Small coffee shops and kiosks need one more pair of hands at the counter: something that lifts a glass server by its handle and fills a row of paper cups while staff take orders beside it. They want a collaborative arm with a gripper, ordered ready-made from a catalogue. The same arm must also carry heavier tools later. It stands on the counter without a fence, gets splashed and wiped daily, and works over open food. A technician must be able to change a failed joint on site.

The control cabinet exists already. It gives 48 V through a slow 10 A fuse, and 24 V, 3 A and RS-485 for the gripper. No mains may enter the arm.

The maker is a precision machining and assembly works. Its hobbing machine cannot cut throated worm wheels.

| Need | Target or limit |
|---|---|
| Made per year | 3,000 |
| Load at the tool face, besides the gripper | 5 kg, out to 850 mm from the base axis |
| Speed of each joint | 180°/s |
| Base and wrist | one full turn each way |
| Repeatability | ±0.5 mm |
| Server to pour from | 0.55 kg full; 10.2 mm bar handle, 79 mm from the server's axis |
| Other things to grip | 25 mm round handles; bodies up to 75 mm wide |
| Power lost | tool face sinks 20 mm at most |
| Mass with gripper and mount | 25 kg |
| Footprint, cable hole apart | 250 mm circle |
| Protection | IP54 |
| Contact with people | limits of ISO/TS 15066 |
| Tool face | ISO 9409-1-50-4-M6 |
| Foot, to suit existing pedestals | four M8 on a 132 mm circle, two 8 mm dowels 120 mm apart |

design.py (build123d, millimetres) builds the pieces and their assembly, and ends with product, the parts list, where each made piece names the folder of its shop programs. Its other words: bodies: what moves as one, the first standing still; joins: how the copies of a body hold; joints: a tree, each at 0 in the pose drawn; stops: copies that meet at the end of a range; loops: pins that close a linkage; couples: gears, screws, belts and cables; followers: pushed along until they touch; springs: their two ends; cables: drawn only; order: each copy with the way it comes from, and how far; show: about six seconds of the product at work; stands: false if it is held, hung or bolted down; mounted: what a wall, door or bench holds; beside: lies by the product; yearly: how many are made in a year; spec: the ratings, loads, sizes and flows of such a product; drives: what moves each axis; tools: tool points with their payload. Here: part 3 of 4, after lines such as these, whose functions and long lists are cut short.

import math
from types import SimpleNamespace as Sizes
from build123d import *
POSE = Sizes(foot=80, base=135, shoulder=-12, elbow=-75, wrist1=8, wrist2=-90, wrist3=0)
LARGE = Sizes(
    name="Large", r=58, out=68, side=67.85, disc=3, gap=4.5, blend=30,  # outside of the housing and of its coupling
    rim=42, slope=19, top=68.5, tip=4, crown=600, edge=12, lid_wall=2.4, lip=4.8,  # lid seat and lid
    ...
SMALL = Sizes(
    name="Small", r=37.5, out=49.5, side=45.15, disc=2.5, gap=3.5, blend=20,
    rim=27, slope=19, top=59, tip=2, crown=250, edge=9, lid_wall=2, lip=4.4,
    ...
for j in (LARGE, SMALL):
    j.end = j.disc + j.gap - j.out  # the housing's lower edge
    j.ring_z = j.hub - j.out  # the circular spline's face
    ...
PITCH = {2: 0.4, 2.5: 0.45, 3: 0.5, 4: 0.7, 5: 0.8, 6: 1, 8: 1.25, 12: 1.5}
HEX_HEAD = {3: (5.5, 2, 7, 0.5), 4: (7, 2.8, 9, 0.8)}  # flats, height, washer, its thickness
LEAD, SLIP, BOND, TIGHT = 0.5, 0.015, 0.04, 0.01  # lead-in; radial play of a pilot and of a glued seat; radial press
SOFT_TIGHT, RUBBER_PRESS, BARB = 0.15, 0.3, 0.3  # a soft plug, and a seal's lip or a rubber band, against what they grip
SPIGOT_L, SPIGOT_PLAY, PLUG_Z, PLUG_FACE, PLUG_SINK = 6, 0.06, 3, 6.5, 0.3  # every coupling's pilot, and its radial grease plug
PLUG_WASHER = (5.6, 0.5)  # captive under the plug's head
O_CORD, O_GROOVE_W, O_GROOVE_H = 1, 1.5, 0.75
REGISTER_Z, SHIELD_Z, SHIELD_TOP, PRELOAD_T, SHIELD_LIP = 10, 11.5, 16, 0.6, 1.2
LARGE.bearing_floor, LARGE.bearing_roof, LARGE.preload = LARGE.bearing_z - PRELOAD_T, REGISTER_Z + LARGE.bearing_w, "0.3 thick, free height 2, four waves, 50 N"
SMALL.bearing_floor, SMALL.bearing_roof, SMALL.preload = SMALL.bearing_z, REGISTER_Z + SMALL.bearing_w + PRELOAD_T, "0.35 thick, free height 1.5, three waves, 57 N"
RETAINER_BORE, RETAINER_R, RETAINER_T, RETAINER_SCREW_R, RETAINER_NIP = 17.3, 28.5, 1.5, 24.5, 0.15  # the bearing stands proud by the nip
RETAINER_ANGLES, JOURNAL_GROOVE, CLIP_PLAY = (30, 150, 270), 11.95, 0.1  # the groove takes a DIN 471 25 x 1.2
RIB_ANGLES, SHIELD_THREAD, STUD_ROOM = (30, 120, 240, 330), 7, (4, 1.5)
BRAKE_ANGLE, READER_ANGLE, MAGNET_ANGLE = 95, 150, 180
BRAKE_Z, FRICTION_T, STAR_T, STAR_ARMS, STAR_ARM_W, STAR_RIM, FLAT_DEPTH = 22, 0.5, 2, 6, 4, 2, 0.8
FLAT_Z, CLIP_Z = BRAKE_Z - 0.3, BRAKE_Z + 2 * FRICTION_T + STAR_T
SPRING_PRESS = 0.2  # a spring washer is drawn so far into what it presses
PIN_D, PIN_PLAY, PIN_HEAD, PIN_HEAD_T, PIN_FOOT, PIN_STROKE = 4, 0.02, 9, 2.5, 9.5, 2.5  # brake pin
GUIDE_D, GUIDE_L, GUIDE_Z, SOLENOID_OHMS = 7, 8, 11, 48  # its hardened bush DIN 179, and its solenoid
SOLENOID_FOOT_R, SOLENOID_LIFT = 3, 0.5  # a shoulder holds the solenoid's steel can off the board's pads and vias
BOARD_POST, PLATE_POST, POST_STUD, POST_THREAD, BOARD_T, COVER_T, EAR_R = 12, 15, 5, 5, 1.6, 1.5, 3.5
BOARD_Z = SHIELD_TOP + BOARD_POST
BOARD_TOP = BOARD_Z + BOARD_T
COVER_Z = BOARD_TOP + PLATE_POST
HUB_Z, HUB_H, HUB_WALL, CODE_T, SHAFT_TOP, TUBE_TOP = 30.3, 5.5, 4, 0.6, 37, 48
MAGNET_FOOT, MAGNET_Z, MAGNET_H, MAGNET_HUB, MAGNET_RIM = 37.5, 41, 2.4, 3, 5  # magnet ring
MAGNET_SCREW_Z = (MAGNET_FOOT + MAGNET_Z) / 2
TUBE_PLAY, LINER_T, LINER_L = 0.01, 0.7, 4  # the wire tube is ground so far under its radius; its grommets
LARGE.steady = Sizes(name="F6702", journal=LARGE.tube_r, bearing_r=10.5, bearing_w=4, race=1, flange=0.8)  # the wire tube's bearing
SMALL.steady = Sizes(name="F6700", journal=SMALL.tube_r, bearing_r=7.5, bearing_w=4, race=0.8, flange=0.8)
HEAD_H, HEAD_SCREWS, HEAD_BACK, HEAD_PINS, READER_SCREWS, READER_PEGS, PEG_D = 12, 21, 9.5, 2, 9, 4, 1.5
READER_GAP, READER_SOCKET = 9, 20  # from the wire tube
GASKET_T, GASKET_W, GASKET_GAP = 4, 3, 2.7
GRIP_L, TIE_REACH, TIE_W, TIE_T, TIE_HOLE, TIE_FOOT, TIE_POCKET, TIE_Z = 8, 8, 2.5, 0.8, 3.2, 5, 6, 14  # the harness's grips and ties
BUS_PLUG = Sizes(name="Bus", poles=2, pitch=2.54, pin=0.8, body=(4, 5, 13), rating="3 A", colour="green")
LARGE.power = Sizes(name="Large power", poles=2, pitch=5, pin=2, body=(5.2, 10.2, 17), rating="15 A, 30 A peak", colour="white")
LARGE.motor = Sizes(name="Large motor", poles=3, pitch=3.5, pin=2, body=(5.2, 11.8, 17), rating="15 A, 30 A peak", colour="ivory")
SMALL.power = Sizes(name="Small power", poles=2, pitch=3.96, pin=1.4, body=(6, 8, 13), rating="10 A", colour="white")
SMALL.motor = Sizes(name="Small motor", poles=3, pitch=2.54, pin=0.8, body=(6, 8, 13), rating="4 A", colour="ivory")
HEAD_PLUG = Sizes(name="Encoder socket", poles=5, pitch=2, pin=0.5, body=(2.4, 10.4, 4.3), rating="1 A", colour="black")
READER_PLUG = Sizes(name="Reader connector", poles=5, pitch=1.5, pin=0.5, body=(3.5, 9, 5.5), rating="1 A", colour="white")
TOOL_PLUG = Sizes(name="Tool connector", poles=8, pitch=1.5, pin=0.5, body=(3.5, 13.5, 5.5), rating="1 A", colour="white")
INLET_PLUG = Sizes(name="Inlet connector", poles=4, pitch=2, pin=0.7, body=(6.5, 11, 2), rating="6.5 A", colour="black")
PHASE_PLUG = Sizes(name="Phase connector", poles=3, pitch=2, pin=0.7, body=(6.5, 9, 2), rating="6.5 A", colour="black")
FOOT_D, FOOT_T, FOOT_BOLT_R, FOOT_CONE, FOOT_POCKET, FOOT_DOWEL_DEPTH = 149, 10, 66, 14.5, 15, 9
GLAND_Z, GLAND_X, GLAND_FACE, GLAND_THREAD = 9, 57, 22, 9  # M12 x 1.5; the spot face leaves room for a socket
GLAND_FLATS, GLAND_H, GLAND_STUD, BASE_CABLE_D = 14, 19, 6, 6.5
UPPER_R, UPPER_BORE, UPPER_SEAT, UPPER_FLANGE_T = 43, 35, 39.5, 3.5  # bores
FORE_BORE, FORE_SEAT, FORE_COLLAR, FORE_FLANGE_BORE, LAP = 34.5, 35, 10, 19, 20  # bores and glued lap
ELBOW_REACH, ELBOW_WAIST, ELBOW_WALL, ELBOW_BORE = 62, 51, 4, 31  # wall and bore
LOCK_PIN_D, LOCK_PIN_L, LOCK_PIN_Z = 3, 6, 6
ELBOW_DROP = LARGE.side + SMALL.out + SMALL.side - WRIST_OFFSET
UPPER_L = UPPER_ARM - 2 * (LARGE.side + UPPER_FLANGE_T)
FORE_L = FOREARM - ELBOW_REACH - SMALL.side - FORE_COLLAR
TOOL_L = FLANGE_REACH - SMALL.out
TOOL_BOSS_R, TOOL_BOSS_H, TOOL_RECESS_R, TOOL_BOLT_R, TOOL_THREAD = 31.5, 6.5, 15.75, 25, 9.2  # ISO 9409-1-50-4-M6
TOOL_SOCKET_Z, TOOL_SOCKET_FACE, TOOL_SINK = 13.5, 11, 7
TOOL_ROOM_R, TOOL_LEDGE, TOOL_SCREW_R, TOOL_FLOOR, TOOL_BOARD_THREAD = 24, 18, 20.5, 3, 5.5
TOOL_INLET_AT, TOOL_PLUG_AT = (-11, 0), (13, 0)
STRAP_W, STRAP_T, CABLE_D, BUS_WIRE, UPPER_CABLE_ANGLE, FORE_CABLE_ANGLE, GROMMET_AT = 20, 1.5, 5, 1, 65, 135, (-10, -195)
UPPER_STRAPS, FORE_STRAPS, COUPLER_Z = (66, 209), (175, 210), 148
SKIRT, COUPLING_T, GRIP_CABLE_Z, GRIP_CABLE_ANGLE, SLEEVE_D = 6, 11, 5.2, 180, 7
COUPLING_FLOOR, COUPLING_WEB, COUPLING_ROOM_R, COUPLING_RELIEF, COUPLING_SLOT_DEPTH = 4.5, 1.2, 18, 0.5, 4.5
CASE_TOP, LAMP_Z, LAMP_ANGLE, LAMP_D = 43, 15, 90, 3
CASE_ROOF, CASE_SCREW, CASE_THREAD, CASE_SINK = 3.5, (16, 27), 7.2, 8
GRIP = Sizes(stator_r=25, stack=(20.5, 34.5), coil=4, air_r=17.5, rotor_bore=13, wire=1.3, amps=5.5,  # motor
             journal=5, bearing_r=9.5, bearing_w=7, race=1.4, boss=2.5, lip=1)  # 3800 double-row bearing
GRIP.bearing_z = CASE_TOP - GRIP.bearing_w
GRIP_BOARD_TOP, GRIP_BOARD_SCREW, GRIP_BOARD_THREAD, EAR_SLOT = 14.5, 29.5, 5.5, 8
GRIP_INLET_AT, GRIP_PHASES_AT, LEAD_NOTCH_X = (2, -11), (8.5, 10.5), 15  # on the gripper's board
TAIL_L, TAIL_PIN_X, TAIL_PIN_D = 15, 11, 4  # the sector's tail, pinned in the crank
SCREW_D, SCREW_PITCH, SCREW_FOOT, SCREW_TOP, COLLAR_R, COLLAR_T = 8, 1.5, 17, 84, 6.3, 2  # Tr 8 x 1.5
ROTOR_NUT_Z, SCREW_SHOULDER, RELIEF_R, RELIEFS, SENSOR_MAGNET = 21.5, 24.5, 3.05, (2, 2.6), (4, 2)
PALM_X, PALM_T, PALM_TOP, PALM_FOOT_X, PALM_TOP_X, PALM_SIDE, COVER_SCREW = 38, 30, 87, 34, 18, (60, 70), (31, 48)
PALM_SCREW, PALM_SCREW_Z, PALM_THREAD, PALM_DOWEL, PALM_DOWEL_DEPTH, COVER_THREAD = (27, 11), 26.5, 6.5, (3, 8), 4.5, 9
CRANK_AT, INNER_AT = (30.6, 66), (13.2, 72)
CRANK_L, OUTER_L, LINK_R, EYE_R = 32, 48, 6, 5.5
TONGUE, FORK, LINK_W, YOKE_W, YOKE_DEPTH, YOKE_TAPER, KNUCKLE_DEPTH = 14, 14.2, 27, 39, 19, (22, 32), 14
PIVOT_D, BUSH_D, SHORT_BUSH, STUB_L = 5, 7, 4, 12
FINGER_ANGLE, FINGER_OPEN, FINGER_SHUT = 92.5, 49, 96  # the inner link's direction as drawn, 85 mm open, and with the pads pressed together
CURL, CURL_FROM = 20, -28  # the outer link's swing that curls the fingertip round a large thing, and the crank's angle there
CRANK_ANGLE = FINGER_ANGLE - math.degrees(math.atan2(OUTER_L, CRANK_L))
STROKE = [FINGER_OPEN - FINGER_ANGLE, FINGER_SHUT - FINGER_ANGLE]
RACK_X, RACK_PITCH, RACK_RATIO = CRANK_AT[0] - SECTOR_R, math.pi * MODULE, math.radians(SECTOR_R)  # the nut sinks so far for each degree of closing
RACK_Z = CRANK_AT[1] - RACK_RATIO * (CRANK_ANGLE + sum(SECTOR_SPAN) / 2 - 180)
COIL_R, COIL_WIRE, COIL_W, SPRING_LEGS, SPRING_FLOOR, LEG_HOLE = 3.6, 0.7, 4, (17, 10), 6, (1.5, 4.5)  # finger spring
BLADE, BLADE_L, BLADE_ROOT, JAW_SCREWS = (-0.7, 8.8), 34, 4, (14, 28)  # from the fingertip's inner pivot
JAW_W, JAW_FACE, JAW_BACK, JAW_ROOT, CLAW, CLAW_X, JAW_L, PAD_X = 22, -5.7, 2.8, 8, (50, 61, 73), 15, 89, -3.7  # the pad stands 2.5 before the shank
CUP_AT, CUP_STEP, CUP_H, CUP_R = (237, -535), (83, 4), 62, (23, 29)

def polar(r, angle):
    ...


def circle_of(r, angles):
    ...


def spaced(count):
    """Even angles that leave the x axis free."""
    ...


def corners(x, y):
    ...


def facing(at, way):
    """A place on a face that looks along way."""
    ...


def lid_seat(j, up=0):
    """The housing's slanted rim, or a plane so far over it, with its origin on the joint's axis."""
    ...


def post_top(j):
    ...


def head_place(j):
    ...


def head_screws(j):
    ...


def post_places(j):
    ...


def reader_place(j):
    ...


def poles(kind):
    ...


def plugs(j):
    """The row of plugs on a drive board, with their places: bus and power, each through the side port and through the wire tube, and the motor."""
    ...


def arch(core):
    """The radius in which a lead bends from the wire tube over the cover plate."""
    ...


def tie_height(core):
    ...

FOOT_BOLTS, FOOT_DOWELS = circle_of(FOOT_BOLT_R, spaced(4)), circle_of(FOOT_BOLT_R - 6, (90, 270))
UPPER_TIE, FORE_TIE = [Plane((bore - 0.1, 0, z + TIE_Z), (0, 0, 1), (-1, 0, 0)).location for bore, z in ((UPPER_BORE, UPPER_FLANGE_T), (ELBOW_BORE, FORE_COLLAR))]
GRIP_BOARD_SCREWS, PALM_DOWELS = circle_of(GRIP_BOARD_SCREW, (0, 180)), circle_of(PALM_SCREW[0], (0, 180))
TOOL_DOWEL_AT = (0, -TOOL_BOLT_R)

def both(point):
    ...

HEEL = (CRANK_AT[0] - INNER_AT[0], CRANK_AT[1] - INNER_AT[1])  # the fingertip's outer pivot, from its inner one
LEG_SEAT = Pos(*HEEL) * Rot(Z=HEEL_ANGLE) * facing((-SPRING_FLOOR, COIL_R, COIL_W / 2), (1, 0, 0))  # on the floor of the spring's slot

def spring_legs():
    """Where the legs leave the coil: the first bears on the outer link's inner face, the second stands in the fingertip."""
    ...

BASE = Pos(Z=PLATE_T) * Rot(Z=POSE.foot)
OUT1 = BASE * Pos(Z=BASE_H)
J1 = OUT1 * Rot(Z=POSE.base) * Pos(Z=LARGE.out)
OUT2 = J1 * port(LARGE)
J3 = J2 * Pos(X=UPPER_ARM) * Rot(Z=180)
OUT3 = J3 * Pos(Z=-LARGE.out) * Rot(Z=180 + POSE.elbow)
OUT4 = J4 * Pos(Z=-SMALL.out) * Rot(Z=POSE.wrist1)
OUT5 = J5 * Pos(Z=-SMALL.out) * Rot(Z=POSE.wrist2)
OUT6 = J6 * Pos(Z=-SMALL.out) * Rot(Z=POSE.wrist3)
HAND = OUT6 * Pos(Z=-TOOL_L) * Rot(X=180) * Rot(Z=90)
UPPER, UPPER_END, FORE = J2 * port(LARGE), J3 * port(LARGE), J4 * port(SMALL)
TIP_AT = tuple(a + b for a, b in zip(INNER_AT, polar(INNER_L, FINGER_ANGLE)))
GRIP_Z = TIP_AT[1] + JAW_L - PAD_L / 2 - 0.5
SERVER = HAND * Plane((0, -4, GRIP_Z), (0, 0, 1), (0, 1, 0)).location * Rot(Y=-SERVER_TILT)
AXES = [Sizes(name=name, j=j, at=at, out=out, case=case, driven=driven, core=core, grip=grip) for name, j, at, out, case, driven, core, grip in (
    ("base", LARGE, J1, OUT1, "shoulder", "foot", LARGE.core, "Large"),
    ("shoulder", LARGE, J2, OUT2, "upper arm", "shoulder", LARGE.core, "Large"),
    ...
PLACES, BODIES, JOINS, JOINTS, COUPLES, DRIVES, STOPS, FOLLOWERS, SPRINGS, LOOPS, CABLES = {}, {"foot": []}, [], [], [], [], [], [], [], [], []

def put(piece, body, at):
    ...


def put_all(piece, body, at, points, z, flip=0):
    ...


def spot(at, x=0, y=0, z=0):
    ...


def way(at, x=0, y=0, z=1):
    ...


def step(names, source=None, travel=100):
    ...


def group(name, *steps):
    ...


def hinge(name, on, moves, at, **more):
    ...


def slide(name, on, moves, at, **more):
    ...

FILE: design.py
def fit_motor(a):
    """Housing, stator, the rotor on its shaft and bearings, and the end shield with the brake pin's guide.
    A large joint's shield takes its bearing first, and is pressed onto the shaft by that bearing's inner ring."""
    j, n, at, spins, up, down = a.j, a.j.name, a.at, f"{a.name} rotor", way(a.at), way(a.at, z=-1)
    case, stack, coils = [put(f"{n} {piece}", a.case, at) for piece in ("housing", "stator", "windings")]
    a.shaft, magnets = put(f"{n} motor shaft", spins, at), put(f"{n} rotor", spins, at)
    lower, upper = [[put(f"{n} bearing {side}", body, at * Pos(Z=z)) for side, body in (("inner", spins), ("outer", a.case))] for z in (j.bearing_z, REGISTER_Z)]
    washer = put(f"{n} preload washer", a.case, at * Pos(Z=j.bearing_floor - SPRING_PRESS if j is LARGE else j.bearing_roof - PRELOAD_T))
    shield, guide = put(f"{n} end shield", a.case, at), put("Brake guide", a.case, at * Pos(*polar(j.pin_r, BRAKE_ANGLE), GUIDE_Z))
    JOINS.extend([[stack, case, "glue"], [magnets, a.shaft, "glue"], [guide, shield, "press"], *[[inner, a.shaft, "press"] for inner, _ in (lower, upper)]])
    DRIVES.append({"joint": a.name, "by": [stack, magnets], "rated": j.rated, "peak": j.peak, "speed": 180, "brake": True})
    on_shaft, on_shield = [step(a.shaft), step(magnets, up), step(lower, down)], [step(shield), step(guide, up)]
    if j is LARGE:
        under = REGISTER_Z - RETAINER_T
        on_shield += [step(upper, down), step(put("Bearing retainer", a.case, at * Pos(Z=under)), down),
                      step(put_all("Button screw M3x6", a.case, at, circle_of(RETAINER_SCREW_R, RETAINER_ANGLES), under, 180), down)]
        on_shaft += [step(f"@{a.name} shield", up), step(put("Bearing circlip", spins, at * Pos(Z=j.bearing_roof)), up)]
        closing = [step(washer, up), step(f"@{spins}", up, 150)]
    else:
        on_shaft += [step(upper, up)]
        closing = [step(f"@{spins}", up, 150), step(washer, up), step(f"@{a.name} shield", up)]
    return [step(case), step([stack, coils], up), group(f"{a.name} shield", *on_shield), group(spins, *on_shaft), *closing,
            step(put_all("Screw M3x10", a.case, at, circle_of(j.shield_bolt_r, RIB_ANGLES), SHIELD_TOP), up)]


def fit_gear(a):
    """The strain wave unit with its output bearing, and the output flange with its seals and wire tube.
    The motor shaft's far end stands on the press table while the wave generator goes on. A jig holds the wire tube square while its bond cures."""
    j, n, at, spins, down = a.j, a.j.name, a.at, f"{a.name} rotor", way(a.at, z=-1)
    held = [put(f"{n} {piece}", a.case, at) for piece in ("flexspline", "output bearing outer", "output seal")]
    turning = [put(f"{n} {piece}", a.driven, a.out * Pos(Z=j.out)) for piece in ("circular spline", "output bearing inner")]
    cam = put(f"{n} wave generator", spins, at)
    flange, seal, a.tube = put(f"{n} output flange", a.driven, a.out), put(f"{n} shaft seal", a.driven, a.out), put(f"{n} wire tube", a.driven, at)
    face_seal = put(f"{n} flange O-ring", a.driven, a.out * Pos(Z=j.hub - O_GROOVE_H / 2))
    JOINS.extend([[cam, a.shaft, "press"], [seal, flange, "press"], [a.tube, flange, "glue"]])
    outward = a.name not in ("base", "shoulder")  # the first two joints turn their housings round a standing output
    hinge(a.name, *((a.case, a.driven) if outward else (a.driven, a.case)), at, range=[-360, 360])
    hinge(spins, a.case, spins, at)
    COUPLES.append({"follows": spins, "drive": a.name, "ratio": 101 if outward else -101, "between": [cam, turning[0] if outward else held[0]], "unit": True})
    return [step(put(f"{n} O-ring", a.case, at * Pos(Z=j.seat + O_GROOVE_H / 2)), down), step([*held, *turning, cam], down),
            step(put_all(f"Screw M{j.m}x{j.gear_bolt_l}", a.case, at, circle_of(j.gear_bolt_r, spaced(j.gear_bolts)), j.seat - j.gear_grip, 180), down),
            group(f"{a.name} output", step(flange), step(a.tube, way(at)), step(seal, way(at), 130), step(face_seal, way(at), 130)),
            step(f"@{a.name} output", down, 150),
            step(put_all(f"Screw M{j.m}x{j.ring_bolt_l}", a.driven, a.out, circle_of(j.ring_bolt_r, spaced(j.gear_bolts)), 0, 180), down)]


def fit_brake_and_board(a):
    """The star between its friction washers, the sprung pin, and the drive board with its solenoid and sockets.
    Drawn under power: the solenoid holds the pin down, and without power the spring lifts its head between the star's arms.
    In a stop the board brakes the motor into the cabinet's brake resistor, and lets the pin go under 600 rpm."""
    j, n, at, spins, up = a.j, a.j.name, a.at, f"{a.name} rotor", way(a.at)
    line, coil_at = at * Pos(*polar(j.pin_r, BRAKE_ANGLE)), at * Pos(*polar(j.solenoid_r, BRAKE_ANGLE), BOARD_TOP)
    pin_body, plunger_body = f"{a.name} brake pin", f"{a.name} plunger"
    spring, pin = put("Brake spring", a.case, line * Pos(Z=SHIELD_TOP)), put("Brake pin", pin_body, line)
    cones = [put(f"{n} disc spring", spins, at * Pos(Z=BRAKE_Z - j.cone_h + k * j.cone_t)) for k in range(j.cones)]
    under, over = [put(f"{n} friction washer", spins, at * Pos(Z=z)) for z in (BRAKE_Z, CLIP_Z - FRICTION_T)]
    star_at = at * Pos(Z=BRAKE_Z + FRICTION_T) * Rot(Z=BRAKE_ANGLE + 180 / STAR_ARMS)
    star = put(f"{n} brake star", f"{a.name} star", star_at)
    pack = [*cones, under, star, over, put(f"{n} circlip", spins, at * Pos(Z=CLIP_Z))]
    a.board = put(f"{n} drive board", a.case, at * Pos(Z=BOARD_Z))
    coil, plunger = put("Solenoid", a.case, coil_at), put("Solenoid plunger", plunger_body, coil_at)
    headers, a.plugs = [[put(f"{kind.name} {part}", a.case, at * Pos(x, y, BOARD_TOP)) for kind, (x, y) in plugs(j)] for part in ("header", "plug")]
    soldered = [coil, *headers, put(HEAD_PLUG.name, a.case, at * head_place(j) * Pos(X=HEAD_PINS)),
                put(READER_PLUG.name, a.case, at * reader_place(j) * Pos(READER_SOCKET - READER_GAP, 0, -PLATE_POST))]
    JOINS.extend([part, a.board, "solder"] for part in soldered)
    JOINS.extend([*pair, "snap"] for pair in zip(a.plugs, headers))
    hinge(f"{a.name} slip", spins, f"{a.name} star", star_at, holds_by=[under, star])  # it slips only when the pin stops it at speed
    slide(f"{a.name} brake", a.case, plunger_body, coil_at, range=[0, PIN_STROKE])
    slide(pin_body, a.case, pin_body, line * Pos(Z=SHIELD_TOP), range=[0, PIN_STROKE])
    STOPS.extend({"joint": f"{a.name} brake", "at": end, "between": [plunger, coil]} for end in (0, PIN_STROKE))
    FOLLOWERS.append({"joint": pin_body, "between": [pin, plunger], "toward": 1})
    SPRINGS.append({"copy": spring, "from": [a.case, spot(line, z=SHIELD_TOP)], "to": [pin_body, spot(line, z=BRAKE_Z - PIN_HEAD_T)]})
    DRIVES.append({"joint": f"{a.name} brake", "by": [coil, plunger], "rated": 2, "peak": 2.2, "speed": 200})  # against the spring's 0.7 to 1.2 N
    return [step(spring, up), step(pin, up), *[step(part, up) for part in pack], step(put_all("Board post", a.case, at, post_places(j), SHIELD_TOP), up),
            group(f"{a.name} board", step(a.board), step([*soldered, plunger], up)), step(f"@{a.name} board", up)]


def fit_encoders(a):
    """The motor's code disc and head, the output's magnet ring, and the cover plate with the reader and the wire tube's bearing."""
    j, n, at, spins, up, down = a.j, a.j.name, a.at, f"{a.name} rotor", way(a.at), way(a.at, z=-1)
    hub, code = put(f"{n} encoder hub", spins, at), put(f"{n} code disc", spins, at)
    grub = put("Set screw M3x4", spins, at * facing((0.5 + SLIP - j.neck - HUB_WALL, 0, HUB_Z + HUB_H / 2), (-1, 0, 0)))
    head, ring_at, steady_at = put(f"{n} encoder head", a.case, at * head_place(j)), at * Rot(Z=MAGNET_ANGLE), at * Pos(Z=COVER_Z - j.steady.flange)
    magnet, a.plate = put(f"{n} magnet ring", a.driven, ring_at), put(f"{n} cover plate", a.case, at * Pos(Z=COVER_Z))
    screw_at = ring_at * facing((j.tube_r - TUBE_PLAY + MAGNET_HUB, 0, MAGNET_SCREW_Z), (1, 0, 0))
    inner, outer = put(f"{n} steady inner", a.driven, steady_at), put(f"{n} steady outer", a.case, steady_at)
    liner = put(f"{n} wire grommet", a.driven, at * Pos(Z=TUBE_TOP))
    JOINS.extend([[code, hub, "glue"], [outer, a.plate, "glue"], [liner, a.tube, "press"]])
    return [group(f"{a.name} code wheel", step(hub), step(code, up)), step([f"@{a.name} code wheel", head], up), step(grub, way(at, -1, 0, 0), 60),
            step(put_all("Screw M3x18", a.case, at, head_screws(j), BOARD_TOP + HEAD_H), up),
            step(magnet, up), step(put("Set screw M2x3", a.driven, screw_at), way(screw_at), 60),
            step(put_all("Plate post", a.case, at, circle_of(j.post_r, j.posts), BOARD_TOP), up),
            group(f"{a.name} cover", step(a.plate), step([inner, outer], down), step(put("Angle reader", a.case, at * reader_place(j)), down),
                  step(put_all("Screw M2x5", a.case, at * reader_place(j), circle_of(READER_SCREWS / 2, (90, 270)), COVER_T), up)),
            step(f"@{a.name} cover", up), step(liner, up), step(put_all(f"{n} lid post", a.case, at, circle_of(j.post_r, j.posts), COVER_Z + COVER_T), up)]


def fit_tie(core, body, seat, at):
    tie = put(f"{'Large' if core == LARGE.core else 'Small'} wire tie", body, at)
    JOINS.append([tie, seat, "snap"])
    return step(tie, way(at), 20)


def plate_tie(a):
    return a.at * Pos(a.j.tube_r + TIE_REACH, 0, COVER_Z + COVER_T)


def fit_lead(a):
    """The lead twists only between the grip in the output and the tie on the cover plate, with 2 mm of slack, so no plug feels the joint turn."""
    grip = put(f"{a.grip} wire grip", a.driven, a.out * Pos(Z=a.j.dish - SPIGOT_L) * Rot(X=180))
    JOINS.append([grip, a.tube, "press"])
    return [step(grip, way(a.at, z=-1)), fit_tie(a.core, a.case, a.plate, plate_tie(a))]


def fit_lid(a):
    j, up = a.j, way(a.at)
    seal_at = a.at * lid_seat(j, GASKET_GAP / 2).offset(GASKET_GAP / 2 + RUBBER_PRESS - GASKET_T).location  # drawn at its free thickness
    cap, seal = put(f"{j.name} lid", a.case, a.at), put(f"{j.name} gasket", a.case, seal_at)
    JOINS.append([seal, cap, "glue"])
    return [step(a.plugs, up, 40), group(f"{a.name} lid", step(cap), step(seal, way(a.at, z=-1), 60)), step(f"@{a.name} lid", up, 60),
            step(put_all("Button screw M3x6", a.case, a.at, circle_of(j.post_r, j.posts), post_top(j) + j.lid_wall), up, 30)]


def start_screws(j, body, at):
    """A coupling's screws, started in the face that takes them."""
    return step(put_all(f"{j.name} coupling screw", body, at, circle_of(j.bolt_r, j.bolts), j.disc), way(at), 30)


def grease_plug(j, body, at):
    return step(put(f"{j.name} grease plug", body, at * facing((j.r - PLUG_SINK, 0, -PLUG_Z), (1, 0, 0))), way(at, 1, 0, 0), 30)


def couple(name, j, body, at, side):
    """Heads through the keyholes, a twist, the plug and the two rings. side is 1 if the keyholes are brought to the screws."""
    rings = [put(f"{j.name} {piece} ring", body, at) for piece in ("slide", "flat")]
    return [{**step(f"@{name}", way(at, z=side), 30), "turn": {"at": spot(at), "axis": way(at), "angle": -side * j.twist}},
            grease_plug(j, body, at), *[{"put": [r], "in_place": "opened"} for r in rings]]


def fit_foot():
    """The gland is tightened on its cable before the base goes on the plate."""
    up = [0, 0, 1]
    plate, dowels = put("Counter plate", "foot", Rot(Z=POSE.foot)), put_all("Base dowel", "foot", BASE, FOOT_DOWELS, -10)
    gland = put("Base gland", "foot", BASE * facing((-GLAND_X, 0, GLAND_Z), (-1, 0, 0)))
    JOINS.extend([d, plate, "press"] for d in dowels)
    return [step(plate), step(dowels, up), group("base with gland", step(put("Base", "foot", BASE)), step(gland, way(BASE, -1, 0, 0))), step("@base with gland", up),
            step(put_all("Screw M8x20", "foot", BASE, FOOT_BOLTS, FOOT_T), up), start_screws(LARGE, "foot", OUT1)]


def lock_pins(body, tube, tube_at, r, length, ends):
    pins = [put("Lock pin", body, tube_at * facing((0.2 - r, 0, z), (1, 0, 0))) for z in (LOCK_PIN_Z, length - LOCK_PIN_Z)]
    JOINS.extend([pin, seat, "press"] for pin, end in zip(pins, ends) for seat in (tube, end))
    return step(pins, way(tube_at, -1, 0, 0))

def fit_upper_arm():
    tube, flanges = put("Upper tube", "upper arm", UPPER * Pos(Z=UPPER_FLANGE_T)), [put("Upper flange", "upper arm", at) for at in (UPPER, UPPER_END)]
    JOINS.extend([f, tube, "glue"] for f in flanges)
    screws = [[{"put": put_all("Screw M4x12", "upper arm", at, [polar(LARGE.bolt_r, a)], UPPER_FLANGE_T),
                "path": [[15 * v for v in way(at)], [80 * v for v in way(at, *polar(1, a), 0)]]} for a in LARGE.bolts] for at in (UPPER, UPPER_END)]
    ends = [group(f"{name} flange", step(flange), fit_tie(LARGE.core, "upper arm", flange, at * UPPER_TIE))
            for name, flange, at in zip(("shoulder", "elbow"), flanges, (UPPER, UPPER_END))]
    return [*ends, group("upper tube", step(tube), step("@shoulder flange", way(UPPER_END)), step("@elbow flange", way(UPPER)),
                         lock_pins("upper arm", tube, UPPER * Pos(Z=UPPER_FLANGE_T), UPPER_R, UPPER_L, flanges)),
            step("@upper tube", way(UPPER)), *screws[0], grease_plug(LARGE, "upper arm", UPPER),
            step("@elbow joint", way(UPPER)), *screws[1], grease_plug(LARGE, "upper arm", UPPER_END)]


def fit_forearm():
    bend, tube, flange = put("Elbow", "forearm", OUT3), put("Forearm tube", "forearm", FORE * Pos(Z=FORE_COLLAR)), put("Forearm flange", "forearm", FORE)
    JOINS.extend([[bend, tube, "glue"], [flange, tube, "glue"]])
    return [group("wrist flange", step(flange), fit_tie(SMALL.core, "forearm", flange, FORE * FORE_TIE)),
            group("forearm", step(bend), step(tube, way(FORE, z=-1)), step("@wrist flange", way(FORE, z=-1)),
                  lock_pins("forearm", tube, FORE * Pos(Z=FORE_COLLAR), SMALL.r, FORE_L, (flange, bend)), start_screws(LARGE, "forearm", OUT3)),
            *couple("forearm", LARGE, "forearm", OUT3, -1)]


def fit_tool_flange():
    up, screws = way(OUT6), circle_of(TOOL_SCREW_R, (90, 270))
    flange, board = put("Tool flange", "hand", OUT6), put("Tool board", "hand", OUT6 * Pos(Z=-TOOL_LEDGE))
    sockets = [put(kind.name, "hand", OUT6 * Pos(*at, BOARD_T - TOOL_LEDGE)) for kind, at in ((INLET_PLUG, TOOL_INLET_AT), (TOOL_PLUG, TOOL_PLUG_AT))]
    bung = put("Flange plug", "hand", OUT6 * Pos(Z=TOOL_BOSS_H - TOOL_L) * Rot(X=180))
    JOINS.extend([[bung, flange, "snap"], *[[s, board, "solder"] for s in sockets]])
    return [group("tool flange", step(flange), group("tool board", step(board), step(sockets, up)), step("@tool board", up),
                  step(put_all("Button screw M3x6", "hand", OUT6, screws, BOARD_T - TOOL_LEDGE), up), step(bung, way(OUT6, z=-1)),
                  step(put("Tool socket", "hand", OUT6 * facing((SMALL.r - 0.5, 0, -TOOL_SOCKET_Z), (1, 0, 0))), way(OUT6, 1, 0, 0)), start_screws(SMALL, "hand", OUT6)),
            *couple("tool flange", SMALL, "hand", OUT6, -1)]


def finger_plane(turn):
    return HAND * Rot(Z=turn) * Plane.XZ.location


FINGERS, GRIP_BOARD = (("right", 0), ("left", 180)), HAND * Rot(Z=LAMP_ANGLE - 180)


def fit_crank(name, turn, nut):
    """The sector, pinned in its crank, drops into mesh with the nut from the palm's open front."""
    body, at = f"{name} crank", finger_plane(turn) * Pos(*CRANK_AT) * Rot(Z=CRANK_ANGLE)
    crank, sector = put("Crank", body, at), put("Sector", body, at)
    pressed = [*put_all("Pivot bush", body, at, [(0, 0), (CRANK_L, 0)], 0), put("Sector pin", body, at * Pos(TAIL_PIN_X, 0, -TONGUE / 2))]
    JOINS.extend([part, crank, "press"] for part in pressed)
    if turn == 0:
        hinge("right finger", "hand", body, at, range=STROKE, after={"right curl": 0, "left curl": 0})
        COUPLES.append({"follows": "rack nut", "drive": "right finger", "ratio": -RACK_RATIO, "between": [nut, sector]})
    else:
        hinge("left finger", "hand", body, at)
        COUPLES.append({"follows": "left finger", "drive": "rack nut", "ratio": -1 / RACK_RATIO, "between": [sector, nut]})
    return [group(body, step(crank), step(sector, way(at, -1, 0, 0)), step(pressed, way(at))), step(f"@{body}", way(HAND, 0, 1, 0))]


def fit_palm():
    """The palm lies open: in go the lead screw with its nut, the cranks and food-grade grease. The cover shuts it."""
    out, front, back = way(HAND), way(HAND, 0, 1, 0), way(HAND, 0, -1, 0)
    palm, screw, nut = put("Palm", "hand", HAND), put("Lead screw", "lead screw", HAND), put("Rack nut", "rack nut", HAND * Pos(Z=RACK_Z))
    magnet = put("Sensor magnet", "lead screw", HAND * Pos(Z=SCREW_FOOT))
    pins = put_all("Pivot pin 30", "hand", finger_plane(0), both(CRANK_AT), -PALM_T / 2)
    JOINS.extend([[magnet, screw, "glue"], *[[pin, palm, "press"] for pin in pins]])
    cranks = [s for name, turn in FINGERS for s in fit_crank(name, turn, nut)]
    slide("rack nut", "hand", "rack nut", HAND * Pos(Z=RACK_Z), range=[-RACK_RATIO * swing for swing in STROKE[::-1]])
    hinge("lead screw", "hand", "lead screw", HAND * Pos(Z=GRIP.bearing_z))
    COUPLES.append({"follows": "lead screw", "drive": "rack nut", "ratio": -360 / SCREW_PITCH, "between": [screw, nut]})
    return [step(palm), group("lead screw", step(screw), step(magnet, way(HAND, z=-1)), step(nut, out)), step("@lead screw", front), *cranks,
            step(put("Palm cover", "hand", HAND), front), step(pins, back),
            step(put_all("Button screw M3x16", "hand", finger_plane(180), both(COVER_SCREW), PALM_T / 2), front)]


def fit_gripper_motor():
    """The case with its stator and bearing goes over the lead screw; then, through its open end, the rotor and the board.
    Both of the board's sockets face that end."""
    out, back, screw = way(HAND), way(HAND, z=-1), "Lead screw-1"
    case, stack, coils = [put(f"Gripper {piece}", "hand", HAND) for piece in ("case", "stator", "windings")]
    inner, outer = [put(f"Gripper bearing {side}", body, HAND * Pos(Z=GRIP.bearing_z)) for side, body in (("inner", "lead screw"), ("outer", "hand"))]
    hub, magnets = put("Rotor hub", "lead screw", HAND), put("Gripper rotor", "lead screw", HAND)
    dowels = put_all("Palm dowel", "hand", HAND, PALM_DOWELS, CASE_TOP - PALM_DOWEL[1] / 2)
    lamp = put("Light pipe", "hand", HAND * Rot(Z=LAMP_ANGLE) * facing((SMALL.r, 0, LAMP_Z), (1, 0, 0)))
    under = GRIP_BOARD_TOP - BOARD_T
    board = put("Gripper board", "hand", GRIP_BOARD * Pos(Z=under))
    sockets = [put(kind.name, "hand", GRIP_BOARD * Pos(*at, under) * Rot(X=180)) for kind, at in ((INLET_PLUG, GRIP_INLET_AT), (PHASE_PLUG, GRIP_PHASES_AT))]
    JOINS.extend([[stack, case, "glue"], [lamp, case, "glue"], [magnets, hub, "glue"], [hub, screw, "glue"], [inner, screw, "press"],
                  *[[pin, case, "press"] for pin in dowels], *[[s, board, "solder"] for s in sockets]])
    # 94 to 1, and a third of the motor's work arrives, or half at the very best, which is the peak here. The board holds the motor at 0.12 N m
    # for the sake of trapped fingers. Both fingers share these torques: 32 N on each pad.
    # It needs no brake: the lead screw locks itself.
    DRIVES.append({"joint": "right finger", "by": [stack, magnets], "rated": 3.8, "peak": 5.6, "speed": 80})
    return [group("gripper case", step(case), step([stack, coils], back), step([inner, outer], out), step(dowels, out), step(lamp, way(HAND * Rot(Z=LAMP_ANGLE), 1, 0, 0))),
            step("@gripper case", back), step(put_all("Screw M3x22", "hand", HAND, corners(*PALM_SCREW), PALM_SCREW_Z, 180), back),
            group("gripper rotor", step(hub), step(magnets, out)), step("@gripper rotor", back),
            step(put("Rotor nut", "lead screw", HAND * Pos(Z=ROTOR_NUT_Z) * Rot(X=180)), back),
            group("gripper board", step(board), step(sockets, back)), step("@gripper board", back),
            step(put_all("Button screw M3x6", "hand", HAND, GRIP_BOARD_SCREWS, under, 180), back)]


def fit_finger(name, turn):
    """A five-bar finger: the spring holds the outer link on the crank's horn, and so the pad parallel."""
    at, out = finger_plane(turn), way(HAND)
    front, back, crank = way(at), way(at, z=-1), BODIES[f"{name} crank"][0]
    inner_at, tip_at = at * Pos(*INNER_AT) * Rot(Z=FINGER_ANGLE), at * Pos(*TIP_AT)
    outer_at, heel_at = at * Pos(*CRANK_AT) * Rot(Z=CRANK_ANGLE) * Pos(X=CRANK_L) * Rot(Z=90), tip_at * Pos(*HEEL)
    outer_body, inner_body, tip_body = [f"{name} {part}" for part in ("outer link", "inner link", "fingertip")]
    outer, inner = put("Outer link", outer_body, outer_at), put("Inner link", inner_body, inner_at)
    tip, jaw, spring = put("Fingertip", tip_body, tip_at), put("Jaw", tip_body, tip_at), put("Finger spring", tip_body, heel_at)
    pad = put("Pad", tip_body, tip_at * Plane((PAD_X, GRIP_Z - TIP_AT[1], 0), (0, 0, 1), (-1, 0, 0)).location)
    long_bush = put("Pivot bush", tip_body, tip_at)
    yoke_bushes, heel_bushes = [[put("Short bush", body, p * Pos(Z=s * (width - SHORT_BUSH) / 2)) for s in (1, -1)]
                                for body, p, width in ((inner_body, inner_at, YOKE_W), (tip_body, heel_at, TONGUE))]
    stubs = [put("Stub pin", "hand", inner_at * Rot(X=flip) * Pos(Z=YOKE_W / 2 + 0.5 - STUB_L)) for flip in (0, 180)]
    pins = [put("Pivot pin 28", body, p * Pos(Z=-LINK_W / 2 - 0.5)) for body, p in ((inner_body, tip_at), (outer_body, outer_at), (outer_body, heel_at))]
    walls = ["Palm-1", "Palm cover-1"][::-1 if turn else 1]
    JOINS.extend([part, seat, "press"] for part, seat in zip([long_bush, *heel_bushes, *yoke_bushes, *stubs, *pins], [tip, tip, tip, inner, inner, *walls, inner, outer, outer]))
    JOINS.append([pad, jaw, "glue"])
    hinge(f"{name} curl", f"{name} crank", outer_body, outer_at, range=[-CURL, 0], after={"right finger": CURL_FROM, f"{'left' if turn == 0 else 'right'} curl": 0})
    hinge(f"{name} knuckle", "hand", inner_body, inner_at)
    hinge(f"{name} tip", inner_body, tip_body, tip_at)
    LOOPS.append({"between": [outer_body, tip_body], "at": spot(heel_at), "axis": way(at)})
    STOPS.append({"joint": f"{name} curl", "at": 0, "between": [outer, crank]})
    ends = [spot(heel_at * root, z=length) for root, length in zip(spring_legs(), SPRING_LEGS)]
    SPRINGS.append({"copy": spring, "from": [tip_body, ends[1]], "to": [outer_body, ends[0]]})
    return [group(inner_body, step(inner), step(yoke_bushes[0], front), step(yoke_bushes[1], back)), step(f"@{inner_body}", way(inner_at, 1, 0, 0), 40),
            step(stubs[0], front), step(stubs[1], back),
            group(tip_body, step(tip), step([long_bush, heel_bushes[0]], front), step(heel_bushes[1], back), step(spring, way(tip_at * LEG_SEAT)),
                  step(jaw, way(at, -1, 0, 0)), step(pad, way(at, -1, 0, 0)),
                  step([put("Button screw M4x14", tip_body, tip_at * facing((BLADE[1], y, 0), (1, 0, 0))) for y in JAW_SCREWS], way(at, 1, 0, 0))),
            step(f"@{tip_body}", out), step(pins[0], front), step(outer, way(outer_at, 0, -1, 0)), step(pins[1:], front)]


def fit_gripper():
    """The cable's tail is plugged into the gripper's open end, and coils up in the coupling as the gripper goes on."""
    out = way(HAND)
    gripper = group("gripper", *fit_palm(), *fit_gripper_motor(), *[s for name, turn in FINGERS for s in fit_finger(name, turn)])
    coupling, pin = put("Gripper coupling", "hand", HAND), put("Tool dowel", "hand", HAND * Pos(*TOOL_DOWEL_AT, -6))
    sleeve = put("Cable sleeve", "hand", HAND * Rot(Z=GRIP_CABLE_ANGLE) * facing((SMALL.r, 0, GRIP_CABLE_Z), (1, 0, 0)))
    JOINS.extend([[pin, "Tool flange-1", "press"], [sleeve, coupling, "snap"]])  # the m6 dowel is tapped into the flange's 6 H7, and the blind slot shuts it in
    return [step(pin, out), group("coupling", step(coupling), step(sleeve, way(HAND * Rot(Z=GRIP_CABLE_ANGLE), 1, 0, 0))), step("@coupling", out),
            step(put_all("Screw M6x12", "hand", HAND, circle_of(TOOL_BOLT_R, spaced(4)), COUPLING_FLOOR), out),
            gripper, step("@gripper", out), step(put_all("Screw M4x30", "hand", HAND, corners(*CASE_SCREW), CASE_TOP - CASE_SINK), out, 40)]


def fit_straps():
    straps = [put("Upper strap", "upper arm", UPPER * Pos(Z=z) * Rot(Z=UPPER_CABLE_ANGLE)) for z in UPPER_STRAPS]
    straps += [put("Forearm strap", "forearm", FORE * Pos(Z=z) * Rot(Z=FORE_CABLE_ANGLE)) for z in FORE_STRAPS]
    JOINS.extend(zip(straps, ["Upper tube-1"] * 2 + ["Forearm tube-1"] * 2, ["tie"] * 4))  # they close by hook and loop
    on_tube = UPPER * Rot(Z=UPPER_CABLE_ANGLE)
    return [step(put("Cable coupler", "upper arm", on_tube * Pos(UPPER_R + 8, 0, COUPLER_Z)), way(on_tube, 1, 0, 0), 30), {"put": straps, "in_place": "wound"}]


def fit_props():
    server = put("Server", "hand", SERVER)
    cups = [put("Cup", "foot", Pos(CUP_AT[0] + k * CUP_STEP[0], CUP_AT[1] + k * CUP_STEP[1])) for k in range(4)]
    return [step(server, way(HAND), 30), step([*cups, put("Counter grommet", "foot", Pos(*GROMMET_AT))], [0, 0, 1], 20)]


ORDER = fit_foot()
for a in AXES:
    side_screws = {"base": (LARGE, "shoulder", OUT2), "wrist 1": (SMALL, "forearm", FORE), "wrist 2": (SMALL, a.case, OUT4), "wrist 3": (SMALL, a.case, OUT5)}.get(a.name)
    ORDER.append(group(f"{a.name} joint", *fit_motor(a), *fit_gear(a), *fit_brake_and_board(a), *fit_encoders(a), *fit_lead(a),
                       *([start_screws(*side_screws)] if side_screws else [])))
ORDER += [*couple("base joint", LARGE, "foot", OUT1, 1), *couple("shoulder joint", LARGE, "shoulder", OUT2, 1), *fit_upper_arm(), *fit_forearm(),
          *couple("wrist 1 joint", SMALL, "forearm", FORE, -1), *couple("wrist 2 joint", SMALL, "wrist 1 link", OUT4, -1),
          *couple("wrist 3 joint", SMALL, "wrist 2 link", OUT5, -1), *fit_tool_flange(), *[s for a in AXES for s in fit_lid(a)],
          *fit_gripper(), *fit_straps(), *fit_props()]


# ---------------------------------------------------------------- wires
def via(body, at, point, heading):
    return [body, spot(at, *point), way(at, *heading)]


def backward(run):
    return [[body, point, [-v for v in heading]] for body, point, heading in run[::-1]]


def lay(d, colour, run):
    CABLES.append({"d": d, "finish": f"{colour} plastic", "through": run})


CORES = ("red", "black", "white", "black")  # +48 V, 0 V, bus A, bus B
PHASES = ("green", "yellow", "blue")


def plug_top(j, place, number):
    """Where a wire leaves one of a drive board's plugs."""
    kind, (x, y) = plugs(j)[place]
    return x, y + poles(kind)[number][1], BOARD_TOP + kind.body[2]


def pole(j, core, through_tube):
    return plug_top(j, (2 if core < 2 else 0) + through_tube, core % 2)


def lane(d, core):
    """A core's place in a bundle whose power cores, d thick, lie side by side."""
    return polar(d / 2, 180 * core - 90) if core < 2 else polar(d - BUS_WIRE / 2, 180 * core)


def through_tie(body, at, d, core, sense=1):
    """Along the tie's x, or against it."""
    x, y = lane(d, core)
    return [via(body, at, (s * sense * TIE_W / 2, y, tie_height(d) - x), (sense, 0, 0)) for s in (-1, 1)]


def over_the_edge(a, x, y, z, side):
    """From a plug over the board's flat edge, and down beside it."""
    j = a.j
    rise = math.dist((x, y), (j.wire_x, side)) / 2
    return [via(a.case, a.at, (x, y, z), (0, 0, 1)), via(a.case, a.at, ((x + j.wire_x) / 2, (y + side) / 2, z + rise), (j.wire_x - x, side - y, 0)),
            via(a.case, a.at, (j.wire_x, side, z), (0, 0, -1))]


def to_port(a, core):
    side = a.j.plug_pitch * (-0.55, -0.28, -1, -0.84)[core]
    return [*over_the_edge(a, *pole(a.j, core, False), side), via(a.case, a.at, (a.j.wire_x, side, a.j.side - a.j.wire_x), (0, 0, -1))]


def to_output(a, core):
    """From a plug through the tie on the cover plate, down the wire tube and through its grip."""
    j, (x, y), foot = a.j, lane(a.core, core), a.j.dish - SPIGOT_L - a.j.out
    return [via(a.case, a.at, pole(j, core, True), (0, 0, 1)), *through_tie(a.case, plate_tie(a), a.core, core, -1),
            via(a.case, a.at, (arch(a.core), y, TUBE_TOP + arch(a.core) - x), (-1, 0, 0)), via(a.case, a.at, (x, y, TUBE_TOP), (0, 0, -1)),
            *[via(a.driven, a.at, (x, y, foot + z), (0, 0, -1)) for z in (GRIP_L, 0)]]


def into_link(body, at, tie, d, core):
    """From a side port into a link's flange, and through its tie."""
    x, y = lane(d, core)
    return [via(body, at, (TIE_REACH + x, y, -SPIGOT_L / 2), (0, 0, 1)), *through_tie(body, at * tie, d, core)]


def lay_core(core):
    """One core of the harness, board to board from the base cable to the tool board. Each run is a lead of its own, with its own plugs.
    It is drawn through its joint's wire tube at the bench; only a wrist's power plug is too wide for that, and is clicked on afterwards.
    The long runs hang on the ties in the links' flanges."""
    a1, a2, a3, a4, a5, a6 = AXES
    thick, thin = (LARGE.core, SMALL.core) if core < 2 else (BUS_WIRE, BUS_WIRE)
    u, v = polar(2, 90 * core)
    from_gland = [via("foot", BASE, (GLAND_STUD - GLAND_X, u, GLAND_Z + v), (1, 0, 0)), via("foot", BASE, (-16, u, GLAND_Z - 2 + v), (1, 0, 0))]
    in_tubes = into_link("upper arm", UPPER, UPPER_TIE, LARGE.core, core) + backward(into_link("upper arm", UPPER_END, UPPER_TIE, LARGE.core, core))
    in_forearm = [via("forearm", OUT3, (ELBOW_REACH - 10, u, v - ELBOW_DROP), (1, 0, 0)), *backward(into_link("forearm", FORE, FORE_TIE, SMALL.core, core))]
    tool_plug = via("hand", OUT6, (TOOL_INLET_AT[0] + INLET_PLUG.body[0] / 2, poles(INLET_PLUG)[core][1], BOARD_T + 1 - TOOL_LEDGE), (-1, 0, 0))
    for d, run in ((thick, from_gland + backward(to_output(a1, core))), (thick, to_port(a1, core) + backward(to_output(a2, core))),
                   (thick, to_port(a2, core) + in_tubes + backward(to_port(a3, core))), (thin, to_output(a3, core) + in_forearm + backward(to_port(a4, core))),
                   (thin, to_output(a4, core) + backward(to_port(a5, core))), (thin, to_output(a5, core) + backward(to_port(a6, core))),
                   (thin, to_output(a6, core) + [tool_plug])):
        lay(d, CORES[core], run)


def lay_joint_leads(a):
    j = a.j
    for k, colour in enumerate(PHASES):
        side = j.plug_pitch * (0.25 + 0.2 * k)
        lay(j.wire, colour, [*over_the_edge(a, *plug_top(j, 4, k), side), via(a.case, a.at, (j.wire_x, side, BOARD_Z), (0, 0, -1)),
                             via(a.case, a.at, (j.stator_r - 3.5, side, j.stack[1] + j.coil), (0, 0, -1))])
    reader = a.at * reader_place(j)
    lay(1.5, "grey", [via(a.case, reader, (3.5, 0, -2), (1, 0, 0)), via(a.case, reader, (READER_SOCKET - READER_GAP, 0, READER_PLUG.body[2] - PLATE_POST), (0, 0, -1))])


def lay_tool_leads():
    lay(1.5, "grey", [via("hand", OUT6, (TOOL_PLUG_AT[0] + TOOL_PLUG.body[0] / 2 - 0.5, 0, BOARD_T + TOOL_PLUG.body[2] - 0.7 - TOOL_LEDGE), (1, 0, 0)),
                      via("hand", OUT6, (SMALL.r - 7.5, 0, -TOOL_SOCKET_Z), (1, 0, 0))])


def lay_gripper_leads():
    """The motor's three leads, and the cable's tail: 120 mm, so that fingers reach its plug before the gripper is on."""
    z, mouth = GRIP_BOARD_TOP - BOARD_T - 1, PHASE_PLUG.body[0] / 2
    for colour, (_, side) in zip(PHASES, poles(PHASE_PLUG)):
        x, y = GRIP_PHASES_AT[0] + mouth, GRIP_PHASES_AT[1] + side
        lay(GRIP.wire, colour, [via("hand", GRIP_BOARD, (LEAD_NOTCH_X + 3.3, y, GRIP.stack[0] - GRIP.coil), (0, 0, -1)),
                                *[via("hand", GRIP_BOARD, (x + run, y, z), (-1, 0, 0)) for run in (2, 0)]])
    r = COUPLING_ROOM_R - 5
    coil = [via("hand", GRIP_BOARD, (*polar(r, a), height), (*polar(1, a - 90), 0)) for a, height in ((0, 4), (270, 8), (180, 8), (90, 8), (0, 9))]
    lay(1.8, "grey", [via("hand", GRIP_BOARD, (0, 3 - COUPLING_ROOM_R, GRIP_CABLE_Z), (0, 1, 0)), via("hand", GRIP_BOARD, (0, 0, 3), (0, 1, 0)),
                      via("hand", GRIP_BOARD, (r / 2, r / 2, 3), (1, 0, 0)), *coil, via("hand", GRIP_BOARD, (GRIP_INLET_AT[0] + mouth, GRIP_INLET_AT[1], z), (-1, 0, 0))])


def lay_outer_cables():
    """The gripper's cable under its straps, with a loop at each joint, and the base cable. Both go down through the counter.
    The loops are for the pouring moves, to which the controller's joint limits are set while this cable is on; the wires inside follow two whole turns of each joint."""
    fore, upper, exit_at, world = FORE * Rot(Z=FORE_CABLE_ANGLE), UPPER * Rot(Z=UPPER_CABLE_ANGLE), HAND * Rot(Z=GRIP_CABLE_ANGLE), Location()
    on_fore, on_upper, (gx, gy) = SMALL.r + CABLE_D / 2, UPPER_R + CABLE_D / 2, GROMMET_AT
    strapped = [[via("upper arm", upper, (on_upper, 0, z + s * STRAP_W / 2), (0, 0, -1)) for s in (1, -1)] for z in UPPER_STRAPS]
    coupler = [via("upper arm", upper, (UPPER_R + 8, 0, COUPLER_Z + s * 26), (0, 0, -1)) for s in (1, -1)]
    wrist_loop = (((425, -93, 116), (-1, 0.1, -0.1)), ((310, -85, 106), (-1, 0, 0)), ((205, -92, 108), (-1, 0, 0)), ((180, -91, 86), (0, 0, -1)),
                  ((205, -88, 63), (1, 0, -0.1)), ((290, -80, 48), (1, 0.1, -0.3)), ((315, -66, 16), (0, 0.5, -1)), ((280, -48, -12), (-1, 0.3, -0.25)))
    elbow_loop = (((2, 72, -55), (-0.4, -0.4, 1)), ((-18, 60, -3), (0, 0, 1)), ((30, 57, 34), (1, 0, 0.1)), ((70, 56, 28), (1, -0.1, -0.1)))
    lay(CABLE_D, "light grey", [
        via("hand", exit_at, (COUPLING_ROOM_R - 3, 0, GRIP_CABLE_Z), (1, 0, 0)), via("hand", exit_at, (SMALL.r + 14, 0, GRIP_CABLE_Z), (1, 0, 0)),
        *[via("forearm", OUT3, *p) for p in wrist_loop],
        via("forearm", fore, (on_fore, 0, FORE_STRAPS[0] - STRAP_W / 2), (0, 0, 1)), via("forearm", fore, (on_fore, 0, FORE_STRAPS[1] + STRAP_W / 2), (0, 0, 1)),
        *[via("upper arm", J3, *p) for p in elbow_loop], *strapped[1], *coupler, *strapped[0],
        via("upper arm", UPPER, (-8, 64, 4), (-0.6, 0.2, -1)), via("shoulder", J1, (42, 64, -8), (-1, 0, -0.8)),
        *[via("shoulder", J1, (*polar(62, a), z), (*polar(1, a + 90), -0.25)) for a, z in ((100, -38), (150, -52))],
        *[via("foot", world, (*polar(r, a), z), (*polar(1, a + 88), 0)) for r, a, z in ((66, 80, 39), (76, 160, 35), (88, 225, 34))],
        via("foot", world, (gx - 8, gy + 22, 27), (0.4, -1, 0)), via("foot", world, (gx - 4, gy, 4), (0, 0, -1))])
    lay(BASE_CABLE_D, "light grey", [*[via("foot", BASE, (x - GLAND_X, 0, GLAND_Z), (-1, 0, 0)) for x in (GLAND_STUD, -GLAND_H)],
                                     via("foot", world, (gx + 2, gy + 28, 31), (0.1, -1, 0)), via("foot", world, (gx + 3.5, gy, 4), (0, 0, -1))])


for core in range(len(CORES)):
    lay_core(core)
for a in AXES:
    lay_joint_leads(a)
lay_tool_leads()
lay_gripper_leads()
lay_outer_cables()


# ---------------------------------------------------------------- what each piece is
def made(name, material, finish, **more):
    return {name: {"folder": name.lower().replace(" ", "_"), "material": material, "finish": finish, **more}}


def bought(name, what, material=None, finish=None, grams=None, **more):
    facts = {"material": material, "finish": finish, "grams": grams}
    return {name: {"bought": what, **{k: v for k, v in facts.items() if v}, **more}}


def thread(m, start, end, male=False, pitch=None):
    return {"male": male, "d": m, "pitch": pitch or PITCH[m], "from": list(start), "to": list(end)}


ALU, CAST, BRIGHT, GREY, BLUE, BLACK = "aluminium 6061-T6", "aluminium A356", "aluminium", "#9a9a98 paint", "#a9cdea plastic", "#1b1b1d anodised"


def joint_pieces(j):
    n, large = j.name, j is LARGE
    gear = f"strain wave reducer, hat type with crossed roller bearing, size {25 if large else 14}, 100 to 1, {j.rated} N m"
    # At the board's peak current, through the gear at 72 %: 153 N m and 30 N m.
    motor = (f"frameless torque motor 85 x 13, bore 30, 48 V, 3100 rpm, 1.4 N m at 11 A, 2.1 N m at {j.amps} A for seconds" if large
             else f"frameless torque motor 50 x 14, bore 20, 48 V, 3500 rpm, 0.42 N m at {j.amps} A")
    steady = f"flanged ball bearing {j.steady.name}, {2 * j.tube_r:g} x {2 * j.steady.bearing_r:g} x {j.steady.bearing_w}, shielded"
    code = f"{2 * j.code_r} mm, 500 lines"
    bearing, shaft, thick = "BEARING 6805" if large else "BEARING 6803", 2 * j.neck, HEX_HEAD[j.m][3]
    return (made(f"{n} housing", CAST, GREY) | made(f"{n} lid", "PC-ABS", BLUE) | made(f"{n} gasket", "foam", "black rubber")
            | made(f"{n} output flange", ALU, BRIGHT) | made(f"{n} motor shaft", "alloy steel 42CrMo4", "nickel") | made(f"{n} end shield", ALU, BRIGHT)
            | made(f"{n} wire tube", ALU, BLACK) | made(f"{n} brake star", "steel C45", "blackened steel") | made(f"{n} encoder hub", ALU, BRIGHT)
            | made(f"{n} cover plate", "aluminium 5052-H32", BRIGHT) | made(f"{n} drive board", "FR4", "green plastic") | made(f"{n} friction washer", "phosphor bronze", "bronze")
            | made(f"{n} slide ring", "PTFE", "white plastic", flexible=True) | made(f"{n} flat ring", "rubber NBR", "black rubber")
            | bought(f"{n} flexspline", gear, "alloy steel", "steel", 115 if large else 38)
            | bought(f"{n} output bearing outer", gear, "bearing steel", "grey steel", 530 if large else 170)
            | bought(f"{n} output bearing inner", gear, "bearing steel", "steel", 340 if large else 85)
            | bought(f"{n} output seal", gear, "rubber NBR", "black rubber", 3 if large else 2)
            | bought(f"{n} circular spline", gear, "ductile iron", "grey steel", 190 if large else 50,
                     threads=[thread(j.m, (x, y, j.ring_z), (x, y, j.ring_z + 2 * j.m)) for x, y in circle_of(j.ring_bolt_r, spaced(j.gear_bolts))])
            | bought(f"{n} wave generator", gear, "bearing steel", "steel", 170 if large else 30)
            | bought(f"{n} shaft seal", f"shaft seal G {shaft} x {2 * j.seal_r} x {j.seal_w}", "rubber NBR", "black rubber", 1.8 if large else 1)
            | bought(f"{n} O-ring", f"ORING {2 * j.o_ring_r - O_CORD:g}x{O_CORD}") | bought(f"{n} flange O-ring", f"ORING {2 * j.face_seal_r - O_CORD}x{O_CORD}")
            | bought(f"{n} stator", motor, "electrical steel", "grey steel", 165 if large else 69)
            | bought(f"{n} windings", motor, "copper", "copper", 125 if large else 43)
            | bought(f"{n} rotor", motor, "steel", "steel", 280 if large else 78)
            | bought(f"{n} bearing inner", bearing) | bought(f"{n} bearing outer", bearing)  # sealed on both sides: the lower one keeps the grease from the motor
            | bought(f"{n} preload washer", f"wave washer for a {2 * j.bearing_r:g} mm bearing, {j.preload}", "spring steel", "blackened steel",
                     0.6 if large else 0.4, flexible=True)
            | bought(f"{n} disc spring", f"disc spring {j.cone_d} x {j.cone_bore} x {j.cone_t}, free height {j.cone_t + j.cone_free:g}", "spring steel", "blackened steel",
                     2.1 if large else 0.9, flexible=True)
            | bought(f"{n} circlip", f"external circlip DIN 471 {shaft} x {j.clip}", "spring steel", "blackened steel", 1.5 if large else 0.6, flexible=True)
            | bought(f"{n} code disc", f"optical encoder code disc {code}", "glass", "black plastic", 2.2 if large else 0.8)
            | bought(f"{n} encoder head", f"optical encoder head for a disc of {code}, two channels and index, 3.3 V", "PBT", "#6b4a38 plastic", 4)
            | bought(f"{n} magnet ring", f"absolute encoder magnet ring on a steel hub, bore {2 * j.tube_r:g}", "steel", "grey steel", 10 if large else 7,
                     threads=[thread(2, (j.tube_r + MAGNET_HUB, 0, MAGNET_SCREW_Z), (j.tube_r, 0, MAGNET_SCREW_Z))])
            | bought(f"{n} steady inner", steady, "bearing steel", "steel", 1.3 if large else 0.7) | bought(f"{n} steady outer", steady, "bearing steel", "steel", 2.5 if large else 1.4)
            | bought(f"{n} wire grommet", f"push-in grommet for a {2 * j.tube_r - 2:g} mm bore", "TPE", "black rubber", 0.2 if large else 0.1)
            | grip_piece(n, j, j.core)
            | bought(f"{n} wire tie", f"push-mount cable tie on a {tie_height(j.core) - j.core:.0f} mm pillar, for a {TIE_HOLE} mm hole", "PA6", "black plastic", 0.2)
            | post_piece(f"{n} lid post", j.top_post) | plug_pieces(j.power) | plug_pieces(j.motor)
            | bought(f"{n} grease plug", f"six-lobe socket cap screw with captive washer ISO 14579 M3x{j.plug_l}", "stainless steel", "stainless steel", 1.4 if large else 1.2,
                     threads=[thread(3, (0, 0, 0), (0, 0, PLUG_WASHER[1] - j.plug_l), True)])
            | bought(f"{n} coupling screw", f"hexagon screw with captive washer ISO 10644 M{j.m}x{j.bolt_l}", "steel", "zinc steel", 2.4 if large else 1,
                     threads=[thread(j.m, (0, 0, 0), (0, 0, thick - j.bolt_l), True)]))


def grip_piece(name, j, core):
    what = f"slit strain relief bush for a {2 * j.tube_r - 2:g} mm bore, grips {2 * core:g} mm"
    return bought(f"{name} wire grip", what, "TPE", "black rubber", 1.1 if j is LARGE else 0.4)


def post_piece(name, length):
    return bought(name, f"hexagon standoff M3 x {length}, male and female", "brass", "nickel", round(0.17 * length + 0.2, 1),
                  threads=[thread(3, (0, 0, 0), (0, 0, -POST_STUD), True), thread(3, (0, 0, length), (0, 0, length - POST_THREAD))])


def contacts(kind):
    return f"{kind.poles} poles, {kind.pin} mm contacts at {kind.pitch} pitch, {kind.rating}"


def plug_pieces(kind):
    what, grams = f"keyed, locking board connector with its plug, {contacts(kind)}", round(math.prod(kind.body) / 900, 1)
    return bought(f"{kind.name} header", what, "PA6", f"{kind.colour} plastic", grams) | bought(f"{kind.name} plug", what, "PA6", f"{kind.colour} plastic", grams)

def arm_pieces():
    solenoid = f"tubular push solenoid 11 x 13 with a {SOLENOID_LIFT} mm shoulder under its can, stroke {PIN_STROKE}, {SOLENOID_OHMS} ohm: holds at 0.5 W, pulls in with 2.2 N on a 30 ms pulse of 48 V"
    pieces = (made("Counter plate", ALU, BRIGHT) | made("Base", ALU, BRIGHT) | made("Upper tube", ALU, BRIGHT) | made("Upper flange", ALU, BRIGHT)
              | made("Elbow", CAST, GREY) | made("Forearm tube", ALU, BRIGHT) | made("Forearm flange", ALU, BRIGHT) | made("Tool flange", ALU, BRIGHT)
              | made("Tool board", "FR4", "green plastic") | made("Brake pin", "alloy steel 42CrMo4", "steel") | made("Bearing retainer", "steel DC01", "zinc steel")
              | grip_piece("Elbow", LARGE, SMALL.core)
              | bought("Bearing circlip", f"external circlip DIN 471 {2 * LARGE.journal:g} x {LARGE.clip}", "spring steel", "blackened steel", 1.9, flexible=True)
              | bought("Brake spring", "compression spring 0.4 x 8.2 x 10 free, 3 active coils", "spring steel", "steel", 0.12)
              | bought("Brake guide", f"hardened drill bush DIN 179 {PIN_D} x {GUIDE_D} x {GUIDE_L}", "hardened steel", "steel", 1.6)
              | bought("Solenoid", solenoid, "steel", "zinc steel", 7) | bought("Solenoid plunger", solenoid, "steel", "steel", 2.2)
              | bought("Angle reader", "absolute magnetic encoder reader, 17 bit, 3.3 V", "PBT", "black plastic", 1,
                       threads=[thread(2, (0, y, 0), (0, y, -4)) for y in (READER_SCREWS / 2, -READER_SCREWS / 2)])
              | post_piece("Board post", BOARD_POST) | post_piece("Plate post", PLATE_POST) | plug_pieces(BUS_PLUG)
              | bought("Set screw M2x3", "ISO4026 M2x3") | bought("Set screw M3x4", "ISO4026 M3x4")
              | bought("Base dowel", "ISO2338 8x18") | bought("Lock pin", f"ISO2338 {LOCK_PIN_D}x{LOCK_PIN_L}", finish="stainless steel")
              | bought("Base gland", "brass cable gland M12 x 1.5 with shield contact, cable 3 to 6.5 mm, IP68", "brass", "nickel", 15,
                       threads=[thread(12, (0, 0, 0), (0, 0, -GLAND_STUD), True)])
              | bought("Cable coupler", "inline cable plug and socket, 5 pins, 4 A, moulded on", "TPU", "light grey plastic", 16)
              | bought("Counter grommet", "desk grommet 28 mm", "PP", "black plastic", 4)
              | bought("Tool socket", "M8 panel connector, 8 pins, 30 V 1.5 A", "brass", "nickel", 4, threads=[thread(8, (0, 0, 0), (0, 0, -7), True, 1)])
              | bought("Flange plug", "barbed hole plug 6 mm", "silicone", "white plastic", 0.2)
              | bought("Upper strap", "hook-and-loop strap 20 x 350", "fabric", "black fabric", 5)
              | bought("Forearm strap", "hook-and-loop strap 20 x 300", "fabric", "black fabric", 4))
    for kind in (READER_PLUG, TOOL_PLUG, INLET_PLUG, PHASE_PLUG):
        pieces |= bought(kind.name, f"keyed, locking board connector with its plug, {contacts(kind)}", "PA6", f"{kind.colour} plastic", 0.3)
    pieces |= bought(HEAD_PLUG.name, f"pin socket, {contacts(HEAD_PLUG)}", "PA6", f"{HEAD_PLUG.colour} plastic", 0.2)
    # The gears pass their torque by the friction under these screws: class 12.9, zinc flake coated, M4 tightened to 4 N m and M3 to 1.6
    for size in ("M3x10", "M3x22", "M4x14", "M4x30"):
        pieces |= bought(f"Screw {size}", f"ISO4762 {size} 12.9 zinc flake", finish="zinc flake steel")
    for size in ("M2x5", "M3x18", "M4x12", "M6x12", "M8x20"):
        pieces |= bought(f"Screw {size}", f"ISO4762 {size}", finish="stainless steel")
    for size in ("M3x6", "M3x16", "M4x14"):
        pieces |= bought(f"Button screw {size}", f"ISO7380 {size}", finish="stainless steel")
    return pieces
